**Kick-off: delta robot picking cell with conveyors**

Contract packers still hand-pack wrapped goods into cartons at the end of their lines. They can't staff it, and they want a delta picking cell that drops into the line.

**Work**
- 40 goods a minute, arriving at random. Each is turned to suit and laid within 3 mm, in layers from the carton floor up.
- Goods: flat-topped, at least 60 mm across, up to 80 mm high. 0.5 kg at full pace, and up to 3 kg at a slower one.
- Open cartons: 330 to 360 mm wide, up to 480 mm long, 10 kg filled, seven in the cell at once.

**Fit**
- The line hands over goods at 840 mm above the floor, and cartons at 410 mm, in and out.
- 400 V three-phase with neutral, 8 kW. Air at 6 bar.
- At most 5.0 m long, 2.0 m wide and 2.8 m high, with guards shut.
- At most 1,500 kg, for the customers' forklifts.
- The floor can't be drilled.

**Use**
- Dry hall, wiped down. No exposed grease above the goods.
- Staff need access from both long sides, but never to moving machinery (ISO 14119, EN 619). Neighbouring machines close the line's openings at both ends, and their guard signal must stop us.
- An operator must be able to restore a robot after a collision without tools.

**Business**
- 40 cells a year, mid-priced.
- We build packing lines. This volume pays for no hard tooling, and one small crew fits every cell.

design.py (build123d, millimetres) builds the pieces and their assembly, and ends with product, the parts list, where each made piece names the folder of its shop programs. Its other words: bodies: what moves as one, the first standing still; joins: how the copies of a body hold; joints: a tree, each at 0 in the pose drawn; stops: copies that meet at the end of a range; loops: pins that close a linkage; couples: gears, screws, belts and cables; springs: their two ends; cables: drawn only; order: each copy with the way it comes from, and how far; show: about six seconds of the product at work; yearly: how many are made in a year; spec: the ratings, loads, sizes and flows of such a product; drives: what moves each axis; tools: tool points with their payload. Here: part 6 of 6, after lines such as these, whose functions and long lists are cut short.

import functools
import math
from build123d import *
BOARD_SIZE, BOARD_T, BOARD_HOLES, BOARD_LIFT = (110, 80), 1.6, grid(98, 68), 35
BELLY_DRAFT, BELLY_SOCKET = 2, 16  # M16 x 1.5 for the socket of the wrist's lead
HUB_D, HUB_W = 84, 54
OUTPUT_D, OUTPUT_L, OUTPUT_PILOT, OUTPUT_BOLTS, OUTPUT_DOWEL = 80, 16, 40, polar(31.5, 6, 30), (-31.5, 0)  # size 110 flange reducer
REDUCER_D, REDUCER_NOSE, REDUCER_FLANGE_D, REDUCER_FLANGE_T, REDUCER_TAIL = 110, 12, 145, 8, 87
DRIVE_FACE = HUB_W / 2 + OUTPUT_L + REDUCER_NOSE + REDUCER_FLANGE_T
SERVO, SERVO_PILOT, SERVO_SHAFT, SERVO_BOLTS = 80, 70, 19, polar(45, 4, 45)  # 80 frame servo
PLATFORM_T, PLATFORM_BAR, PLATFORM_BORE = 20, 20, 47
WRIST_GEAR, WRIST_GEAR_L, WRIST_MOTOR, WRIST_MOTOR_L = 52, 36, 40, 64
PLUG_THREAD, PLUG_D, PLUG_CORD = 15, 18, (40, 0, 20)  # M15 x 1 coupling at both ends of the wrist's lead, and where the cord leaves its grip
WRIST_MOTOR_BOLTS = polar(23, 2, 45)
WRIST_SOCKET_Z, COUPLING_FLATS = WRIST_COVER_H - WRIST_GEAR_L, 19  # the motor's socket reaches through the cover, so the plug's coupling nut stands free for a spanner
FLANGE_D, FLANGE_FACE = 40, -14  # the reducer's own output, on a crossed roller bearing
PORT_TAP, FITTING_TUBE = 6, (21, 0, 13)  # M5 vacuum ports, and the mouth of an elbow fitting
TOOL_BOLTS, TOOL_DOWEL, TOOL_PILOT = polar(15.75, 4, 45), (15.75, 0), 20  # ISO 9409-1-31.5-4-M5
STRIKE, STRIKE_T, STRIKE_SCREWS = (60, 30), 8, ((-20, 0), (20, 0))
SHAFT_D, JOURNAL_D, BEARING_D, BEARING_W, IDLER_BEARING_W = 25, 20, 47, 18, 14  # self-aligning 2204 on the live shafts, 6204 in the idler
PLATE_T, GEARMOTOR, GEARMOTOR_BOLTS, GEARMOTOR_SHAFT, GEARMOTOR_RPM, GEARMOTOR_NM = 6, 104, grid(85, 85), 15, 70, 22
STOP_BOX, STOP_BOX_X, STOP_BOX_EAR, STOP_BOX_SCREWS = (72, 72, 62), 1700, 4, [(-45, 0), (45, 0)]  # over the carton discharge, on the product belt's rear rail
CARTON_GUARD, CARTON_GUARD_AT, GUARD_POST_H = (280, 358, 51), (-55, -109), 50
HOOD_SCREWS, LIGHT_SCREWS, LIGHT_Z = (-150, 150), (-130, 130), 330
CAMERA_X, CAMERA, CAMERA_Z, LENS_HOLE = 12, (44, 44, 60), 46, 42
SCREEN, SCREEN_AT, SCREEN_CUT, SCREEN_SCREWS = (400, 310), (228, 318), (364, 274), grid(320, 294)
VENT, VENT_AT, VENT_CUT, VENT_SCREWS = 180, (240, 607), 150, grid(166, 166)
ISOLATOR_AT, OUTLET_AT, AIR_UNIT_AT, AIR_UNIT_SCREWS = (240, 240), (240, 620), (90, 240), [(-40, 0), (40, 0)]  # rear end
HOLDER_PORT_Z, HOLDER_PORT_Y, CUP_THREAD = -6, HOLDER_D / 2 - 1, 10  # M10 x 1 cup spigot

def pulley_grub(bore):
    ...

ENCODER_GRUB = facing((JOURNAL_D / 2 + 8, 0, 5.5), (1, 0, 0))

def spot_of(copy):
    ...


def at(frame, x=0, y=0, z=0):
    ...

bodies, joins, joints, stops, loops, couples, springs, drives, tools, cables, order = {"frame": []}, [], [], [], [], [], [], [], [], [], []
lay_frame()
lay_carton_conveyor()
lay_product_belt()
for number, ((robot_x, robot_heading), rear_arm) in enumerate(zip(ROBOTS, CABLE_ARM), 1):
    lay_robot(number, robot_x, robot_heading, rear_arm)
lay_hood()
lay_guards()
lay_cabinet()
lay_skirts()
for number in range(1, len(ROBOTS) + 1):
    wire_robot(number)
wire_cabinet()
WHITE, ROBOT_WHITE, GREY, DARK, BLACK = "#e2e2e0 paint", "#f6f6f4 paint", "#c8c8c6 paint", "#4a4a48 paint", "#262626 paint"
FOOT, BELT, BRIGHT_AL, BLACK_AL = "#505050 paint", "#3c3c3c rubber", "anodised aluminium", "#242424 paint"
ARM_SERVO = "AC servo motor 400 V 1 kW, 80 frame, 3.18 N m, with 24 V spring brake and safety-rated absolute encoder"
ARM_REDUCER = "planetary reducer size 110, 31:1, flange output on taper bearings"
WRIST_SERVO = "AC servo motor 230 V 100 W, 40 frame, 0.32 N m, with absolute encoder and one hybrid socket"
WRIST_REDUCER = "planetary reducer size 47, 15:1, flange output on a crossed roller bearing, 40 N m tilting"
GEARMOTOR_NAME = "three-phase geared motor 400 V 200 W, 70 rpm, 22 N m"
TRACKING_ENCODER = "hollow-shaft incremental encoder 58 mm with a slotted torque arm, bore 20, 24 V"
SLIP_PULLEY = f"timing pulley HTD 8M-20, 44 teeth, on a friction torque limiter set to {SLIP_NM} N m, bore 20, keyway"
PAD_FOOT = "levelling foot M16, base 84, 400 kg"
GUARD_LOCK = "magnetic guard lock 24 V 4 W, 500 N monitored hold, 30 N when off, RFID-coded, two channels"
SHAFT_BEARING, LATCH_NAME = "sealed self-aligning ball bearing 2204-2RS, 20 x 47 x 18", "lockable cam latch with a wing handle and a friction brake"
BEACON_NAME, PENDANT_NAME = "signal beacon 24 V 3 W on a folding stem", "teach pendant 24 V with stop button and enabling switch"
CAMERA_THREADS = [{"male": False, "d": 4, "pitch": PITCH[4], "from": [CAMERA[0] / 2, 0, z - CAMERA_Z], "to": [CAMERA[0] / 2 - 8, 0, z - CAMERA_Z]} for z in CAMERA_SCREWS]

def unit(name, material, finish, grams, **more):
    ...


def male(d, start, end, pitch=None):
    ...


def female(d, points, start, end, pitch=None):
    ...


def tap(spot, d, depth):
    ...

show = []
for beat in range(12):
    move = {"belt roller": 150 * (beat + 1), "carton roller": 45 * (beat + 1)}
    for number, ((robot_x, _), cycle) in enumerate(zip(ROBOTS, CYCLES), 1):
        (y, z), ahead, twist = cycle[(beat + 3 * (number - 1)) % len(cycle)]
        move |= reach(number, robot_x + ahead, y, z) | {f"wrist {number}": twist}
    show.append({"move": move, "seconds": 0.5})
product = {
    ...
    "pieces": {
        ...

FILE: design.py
        "Frame foot nut": unit("all-metal prevailing torque nut ISO 7042 M24, plain", "steel", "bright steel", 120, threads=[*female(24, [(0, 0)], 0, 24)]),
        "Leg foot nut": unit("all-metal prevailing torque nut ISO 7042 M16, plain", "steel", "bright steel", 36, threads=[*female(16, [(0, 0)], 0, 16)]),
        "Frame foot": unit("levelling foot M24, base 134, 2000 kg", "steel", FOOT, 1500, threads=[male(24, 160, 46)]),
        "Carton foot": unit("levelling foot M16, base 96, 800 kg", "steel", FOOT, 450, threads=[male(16, 110, 34)]),
        "Belt foot": unit(PAD_FOOT, "PA6", "#6a6a6a plastic", 130),
        "Belt foot stem": unit(PAD_FOOT, "stainless steel 304", "stainless steel", 155, threads=[male(16, 110, 24)]),

        "Reducer case": unit(ARM_REDUCER, "steel", "bright steel", 3300, threads=[*female(6, SERVO_BOLTS, REDUCER_TAIL, REDUCER_TAIL - 16)]),
        "Reducer output": unit(ARM_REDUCER, "steel", "bright steel", 2300, threads=[*female(6, OUTPUT_BOLTS, HUB_W / 2 - DRIVE_FACE, HUB_W / 2 - DRIVE_FACE + 14)]),
        "Reducer sun": unit(ARM_REDUCER, "steel", "bright steel", 300),
        "Arm motor": unit(ARM_SERVO, "steel", BLACK, 2100),
        "Arm rotor": unit(ARM_SERVO, "steel", "bright steel", 900),
        "Arm brake": unit(ARM_SERVO, "steel", "blackened steel", 700),
        "Arm encoder": unit(ARM_SERVO, "PA6", "#b02020 plastic", 150),
        "Shoulder seal": unit("rotary shaft seal 80 x 100 x 10, type A, NBR", "rubber", "black rubber", 45),
        "Tool dowel": unit("hardened diamond locating pin 5 x 10, shank m6, head f7 and 4 long", "steel", "bright steel", 1.3),
        "Arm tube": unit("carbon fibre tube 50 x 3, lacquered white, cut to 327 and notched", "carbon fibre", ROBOT_WHITE, 225),
        "Rod": unit("carbon fibre tube 16 x 1.5, cut to 820", "carbon fibre", "#1c1c1c plastic", 87),
        "Stem tube": unit("carbon fibre tube 20 x 2, cut to 154", "carbon fibre", "#1c1c1c plastic", 27),
        "Spring anchor": unit("spring anchor stud M4 with cross hole", "stainless steel 304", "stainless steel", 2, threads=[male(4, 0, -8)]),
        "Wrist reducer": unit(WRIST_REDUCER, "steel", "bright steel", 260, threads=[*female(4, WRIST_MOTOR_BOLTS, WRIST_GEAR_L, WRIST_GEAR_L - 9)]),
        "Wrist shaft": unit(WRIST_REDUCER, "steel", "bright steel", 250, threads=[*female(5, TOOL_BOLTS, FLANGE_FACE - PLATFORM_T / 2, FLANGE_FACE - PLATFORM_T / 2 + 10)]),
        "Wrist sun": unit(WRIST_REDUCER, "steel", "bright steel", 7),
        "Wrist motor": unit(WRIST_SERVO, "steel", BLACK, 340, threads=[male(PLUG_THREAD, WRIST_SOCKET_Z + 10, WRIST_SOCKET_Z, 1)]),
        "Wrist rotor": unit(WRIST_SERVO, "steel", "bright steel", 100),
        "Suction cup": unit("deep vacuum cup 50 mm with 10 mm of stroke, NBR, spigot M10 x 1 with seal", "rubber", "black rubber", 22, threads=[male(CUP_THREAD, 6, 0, 1)]),
        "Hose nipple": unit("push-in fitting M5 with seal, for 6 mm tube", "brass", "blackened steel", 5, threads=[male(5, 0, -4)]),
        "Hose elbow": unit("swivelling push-in elbow M5 with seal, for 6 mm tube", "PA6", "#262626 plastic", 7, threads=[male(5, 0, -4)]),
        "Wrist socket": unit("keyed hybrid panel socket M16 x 1.5 with seal, 250 V 5 A", "brass", "nickel", 28, threads=[male(BELLY_SOCKET, 0, -10, 1.5), male(PLUG_THREAD, 13, 3, 1)]),
        "Wrist plug": unit("keyed hybrid elbow plug with coupling nut M15 x 1 and moulded cord grip, 250 V 5 A", "PA6", "#1c1c1c plastic", 20, threads=[*female(PLUG_THREAD, [(0, 0)], 1, 10, 1)]),
        "Release button": unit("sealed push button 12 mm, 1 NO, 24 V 2 A", "stainless steel 304", "stainless steel", 12, threads=[male(12, 0, -14, 0.75)]),
        "Button nut": unit("panel nut M12 x 0.75", "brass", "nickel", 2, threads=[*female(12, [(0, 0)], 0, 3, 0.75)]),
        "Board standoff": unit("hexagon standoff M4 x 35, male and female", "brass", "nickel", 11, threads=[male(4, 0, -8), *female(4, [(0, 0)], BOARD_LIFT, BOARD_LIFT - 10)]),
        "Guard standoff": unit("hexagon standoff M5 x 50, male and female", "steel", "zinc steel", 20, threads=[male(5, 0, -6), *female(5, [(0, 0)], GUARD_POST_H, GUARD_POST_H - 12)]),
        "Earth lug": unit("ring terminal M4 with toothed washer, for 1.5 mm2", "copper", "nickel", 1.5),
        "Grommet": unit("rubber grommet for a 12 mm hole in 3 mm sheet", "rubber", "black rubber", 1),
        "Belly grommet": unit("rubber grommet for a 9 mm hole in a 5 mm wall", "rubber", "#d8d8d8 rubber", 0.5),
        "Hood grommet": unit("rubber grommet for a 16 mm hole in 4 mm plate", "rubber", "black rubber", 1),
        "Wall grommet": unit("rubber grommet for a 24 mm hole in 2 mm sheet", "rubber", "#9a9a9a rubber", 2),
        "Post grommet": unit("rubber grommet for a 24 mm hole in a 4 mm wall", "rubber", "#9a9a9a rubber", 2),
        "Arm tie": unit("cable tie with a saddle for two leads", "PA6", "white plastic", 1.5, flexible=True),
        "Rod tie": unit("cable tie with a saddle for one lead", "PA6", "#1c1c1c plastic", 0.5, flexible=True),
        "Trunk socket": unit("keyed circular panel socket M32 with seal, 32 poles, 630 V 10 A", "brass", "nickel", 140, threads=[male(32, 0, -16, 1.5), male(36, 20, 5, 1.5)]),
        "Socket nut": unit("lock nut M32 x 1.5", "brass", "nickel", 18, threads=[*female(32, [(0, 0)], 0, 5, 1.5)]),
        "Trunk plug": unit("keyed circular cable plug with cord grip, 32 poles, 630 V 10 A", "brass", "nickel", 190, threads=[*female(36, [(0, 0)], 6, 20, 1.5)]),
        "Signal socket": unit("keyed circular panel socket M25 with seal, 37 poles, 60 V 3 A", "brass", "nickel", 85, threads=[male(25, 0, -16, 1.5), male(29, 20, 5, 1.5)]),
        "Signal nut": unit("lock nut M25 x 1.5", "brass", "nickel", 12, threads=[*female(25, [(0, 0)], 0, 5, 1.5)]),
        "Signal plug": unit("keyed circular cable plug with cord grip, 37 poles, 60 V 3 A", "brass", "nickel", 125, threads=[*female(29, [(0, 0)], 6, 20, 1.5)]),
        "Ejector": unit("vacuum ejector with filter, 24 V 2 W valve and vacuum switch", "aluminium", BRIGHT_AL, 260),
        "Shaft key": unit("parallel key DIN 6885 A 6 x 6 x 22", "steel C45", "bright steel", 6),
        "Roller pulley": unit("timing pulley HTD 8M-20, 22 teeth, bore 20, keyway, grub screws", "steel", "blackened steel", 380, threads=[tap(pulley_grub(JOURNAL_D), 5, 8)]),
        "Drum pulley": unit(SLIP_PULLEY, "steel", "blackened steel", 1400),
        "Slip hub": unit(SLIP_PULLEY, "steel", "bright steel", 230, threads=[tap(pulley_grub(JOURNAL_D), 5, 8)]),
        "Motor pulley": unit("timing pulley HTD 8M-20, 22 teeth, bore 15, keyway, grub screws", "steel", "blackened steel", 410, threads=[tap(pulley_grub(GEARMOTOR_SHAFT), 5, 8)]),
        "Belt timing belt": unit("timing belt HTD 8M, 20 wide, 424 long", "rubber", "black rubber", 45, flexible=True),
        "Carton timing belt": unit("timing belt HTD 8M, 20 wide, 760 long", "rubber", "black rubber", 80, flexible=True),
        "Product belt": unit("PU conveyor belt 410 x 2, spliced endless", "rubber", BELT, 7900, flexible=True),
        "Carton belt": unit("PU conveyor belt 410 x 2 with 14 welded cleats 350 wide, spliced endless", "rubber", BELT, 9500, flexible=True),
        "Gearmotor": unit(GEARMOTOR_NAME, "aluminium", BLACK, 6200, threads=[*female(8, GEARMOTOR_BOLTS, 0, -18)]),
        "Gearmotor shaft": unit(GEARMOTOR_NAME, "steel", "bright steel", 420),
        "Encoder case": unit(TRACKING_ENCODER, "aluminium", BLACK, 230),
        "Encoder hub": unit(TRACKING_ENCODER, "stainless steel 304", "stainless steel", 110, threads=[tap(ENCODER_GRUB, 5, 8)]),
        "Torque pin": unit("shoulder screw ISO 7379, 10 x 20, M8", "steel", "blackened steel", 27, threads=[male(8, 0, -13)]),
        "Photocell": unit("diffuse photoelectric sensor 24 V, PNP", "ABS", "#303030 plastic", 20, threads=[*female(6, [(0, 0)], 0, 9)]),
        "Light bar": unit("LED bar light 24 V 12 W", "aluminium", BLACK_AL, 380, threads=[*female(4, [(x, 0) for x in LIGHT_SCREWS], 0, 9)]),
        "Camera": unit("GigE area camera 5 MP, C-mount, 24 V 4 W", "aluminium", BLACK, 190, threads=[*female(25.4, [(0, 0)], 0, 5, 0.794), *female(8, [(0, 0)], CAMERA[2], CAMERA[2] - 6), *CAMERA_THREADS]),
        "Lens": unit("C-mount lens 12 mm", "aluminium", "#a02020 paint", 90, threads=[male(25.4, 4, 0, 0.794)]),
        "Camera lamp": unit("status lamp rod M8, LED, 24 V", "PC", "#c83c3c plastic", 6, threads=[male(8, 0, -5)]),
        "Touchscreen": unit("17 inch touch monitor 24 V 25 W", "aluminium", "#2e2e2c plastic", 4200, threads=[*female(4, SCREEN_SCREWS, 0, 8)]),
        "Filter fan": unit("filter fan 24 V 12 W, 180 mm", "ABS", "#d4d4d4 plastic", 750, threads=[*female(4, VENT_SCREWS, 0, 8)]),
        "Outlet filter": unit("outlet filter 180 mm", "ABS", "#d4d4d4 plastic", 260, threads=[*female(4, VENT_SCREWS, 0, 8)]),
        "Stop collar": unit("yellow backing plate 80 mm for a stop button", "ABS", "#f0e010 plastic", 8),
        "Stop button": unit("emergency stop button 22 mm, 60 mm head, twist release", "PA6", "#d01010 plastic", 70, threads=[male(22, 0, -18, 1.5)]),
        "Stop box": unit("yellow surface box for a 22 mm stop button, with two break contacts and cord grip, 24 V 2 A", "PC", "#f0e010 plastic", 160, threads=[*female(22, [(0, 0)], STOP_BOX[2], STOP_BOX[2] - 20, 1.5)]),
        "Selector": unit("selector switch 22 mm", "PA6", "#262626 plastic", 25, threads=[male(22, 0, -18, 1.5)]),
        "Isolator": unit("lockable isolator handle 22 mm", "PA6", "#d01010 plastic", 80, threads=[male(22, 0, -18, 1.5)]),
        "Start button": unit("lit push button 22 mm, 24 V", "PC", "#30d040 plastic", 22, threads=[male(22, 0, -18, 1.5)]),
        "Halt button": unit("lit push button 22 mm, 24 V", "PC", "#d01010 plastic", 22, threads=[male(22, 0, -18, 1.5)]),
        "Reset button": unit("lit push button 22 mm, 24 V", "PC", "#f0b820 plastic", 22, threads=[male(22, 0, -18, 1.5)]),
        "Contact block": unit("contact block with fixing ring 22 mm, two contacts and lamp, 24 V 2 A", "PA6", "#404040 plastic", 45, threads=[*female(22, [(0, 0)], 0, 18, 1.5)]),
        "Main switch": unit("switch disconnector 4 poles, 400 V 32 A, for a 22 mm handle", "PA6", "#404040 plastic", 160, threads=[*female(22, [(0, 0)], 0, 18, 1.5)]),
        "Beacon": unit(BEACON_NAME, "aluminium", WHITE, 320, threads=[male(16, 0, -16)]),
        "Beacon lens": unit(BEACON_NAME, "PC", "#e01010 plastic", 50),
        "Cable entry": unit("cable entry frame with eight clamping inserts", "PA6", "#8c8c8c plastic", 110),
        "Hinge pin": unit("weld-on lift-off hinge 16 mm with a stop at 120 degrees, pin half", "steel", GREY, 78),
        "Left hinge socket": unit("weld-on lift-off hinge 16 mm with a stop at 120 degrees, left-hand socket half", "steel", GREY, 56),
        "Right hinge socket": unit("weld-on lift-off hinge 16 mm with a stop at 120 degrees, right-hand socket half", "steel", GREY, 56),
        "Latch case": unit(LATCH_NAME, "PA6", "#262626 plastic", 17),
        "Latch cam": unit(LATCH_NAME, "steel", "blackened steel", 60),
        "Door foam": unit("self-adhesive EPDM foam strip 15 x 4.5, cut to 736", "foam", "#303030 rubber", 8),
        "Upright foam": unit("self-adhesive EPDM foam strip 15 x 4.5, cut to 793", "foam", "#303030 rubber", 8),
        "Arm servo drive": unit("EtherCAT servo drive 400 V 1 kW, 9 A peak, safe torque off, safe position over FSoE, brake output", "aluminium", "#2c2c30 paint", 1900),
        "Wrist servo drive": unit("EtherCAT servo drive 230 V 100 W, safe torque off", "aluminium", "#2c2c30 paint", 800),
        "Inverter": unit("frequency inverter 400 V 0.4 kW, safe torque off", "aluminium", "#3a4a5a paint", 1300),
        "Vision computer": unit("fanless vision computer 24 V 60 W", "aluminium", "#909498 paint", 3200),
        "Mains filter": unit("mains filter for three phases and neutral, 400 V 25 A", "aluminium", "#b8b8b8 paint", 1400),
        "Air unit": unit("air filter and regulator 6 bar with gauge, 24 V dump valve and pressure switch", "aluminium", "#6a7a9a paint", 800, threads=[*female(4, AIR_UNIT_SCREWS, 0, 8)]),
        "DIN rail": unit("top-hat rail EN 60715 35 x 7.5, cut to 1160", "steel", "zinc steel", 390),
        "Controller": unit("motion controller with EtherCAT master, 24 V 20 W", "PA6", "#2c2c30 plastic", 600),
        "Field module": unit("I/O and encoder counter module 24 V", "PA6", "#505458 plastic", 350),
        "Safety relay": unit("configurable safety relay 24 V with ten two-channel inputs, monitored reset, instant and delayed outputs, and two lock outputs of 2 A", "PA6", "#e8c820 plastic", 300),
        "Power supply": unit("DIN-rail power supply 400 V to 24 V 20 A", "PA6", "#a8acb0 plastic", 1300),
        "Fuse module": unit("electronic fuse module 24 V, ten channels of 2 to 6 A", "PA6", "#787c80 plastic", 170),
        "Contactor": unit("contactor 4 poles, 400 V 25 A, coil 24 V", "PA6", "#d0d0d0 plastic", 420),
        "Breaker": unit("circuit breaker 3 poles and neutral, 400 V 20 A", "PA6", "#ececec plastic", 440),
        "Branch breaker": unit("circuit breaker 3 poles, 400 V 6 A, with twin terminals", "PA6", "#ececec plastic", 330),
        "Wrist breaker": unit("circuit breaker 1 pole and neutral, 230 V 6 A, with twin terminals", "PA6", "#ececec plastic", 220),
        "Motion monitor": unit("safe motion monitor 24 V 5 W, PL d, FSoE master, with zone and standstill monitoring for two delta robots", "PA6", "#e8c820 plastic", 400),
        "Buffer module": unit("capacitor buffer module 24 V 20 A, 1 s", "aluminium", "#a8acb0 paint", 900),
        "Terminal row": unit("row of 48 three-level spring terminals with earth terminals, 800 V 24 A", "PA6", "#9a9a9a plastic", 480),
        "Pendant": unit(PENDANT_NAME, "ABS", "#242424 plastic", 1000),
        "Pendant face": unit(PENDANT_NAME, "ABS", "#bdbdbd plastic", 100),
        "Pendant run key": unit(PENDANT_NAME, "PC", "#30d040 plastic", 0.3),
        "Pendant hold key": unit(PENDANT_NAME, "PC", "#d01010 plastic", 0.3),
        "Pendant screen": unit(PENDANT_NAME, "glass", "#3c3c3a plastic", 120),
        "Pendant stop": unit(PENDANT_NAME, "PA6", "#e01010 plastic", 15),
        "Pendant collar": unit(PENDANT_NAME, "ABS", "#f0e010 plastic", 2),
        "Pendant key": unit(PENDANT_NAME, "PA6", "#262626 plastic", 15),
        "Handle screw": unit("cap screw M8 x 65 with black plastic head", "steel", "#1e1e1e plastic", 34, threads=[male(8, -35, -65)]),
        "Door strike": unit("armature plate with RFID code for a magnetic guard lock, two M6", "steel", "nickel", 105, threads=[*female(6, STRIKE_SCREWS, STRIKE_T, 0)]),
        "Strike screw": unit("one-way security screw M6 x 16, pan head", "stainless steel 304", "stainless steel", 5.5, threads=[male(6, 0, -16)]),
        "Door catch": unit(f"{GUARD_LOCK}, on the sill", "aluminium", WHITE, 330),
        "Door switch": unit(f"{GUARD_LOCK}, under the rail", "aluminium", WHITE, 330),
    },
    "bodies": bodies,
    "joins": joins,
    "joints": joints,
    "stops": stops,
    "loops": loops,
    "couples": couples,
    "springs": springs,
    "drives": drives,
    "tools": tools,
    "cables": cables,
    "order": order,
    "show": show,
    "spec": {"size": [None, None, 2452], "grams": 1200000, "volts": 400, "watts": 8000,
             # The 0.8 bar are below the atmosphere
             "flows": [{"of": "air", "bar": 0.8, "in": at(spot_of("Suction cup-1"), z=-4), "out": at(spot_of("Hose elbow-2"), 12, 0, FITTING_TUBE[2]), "bore": 2}]},
}
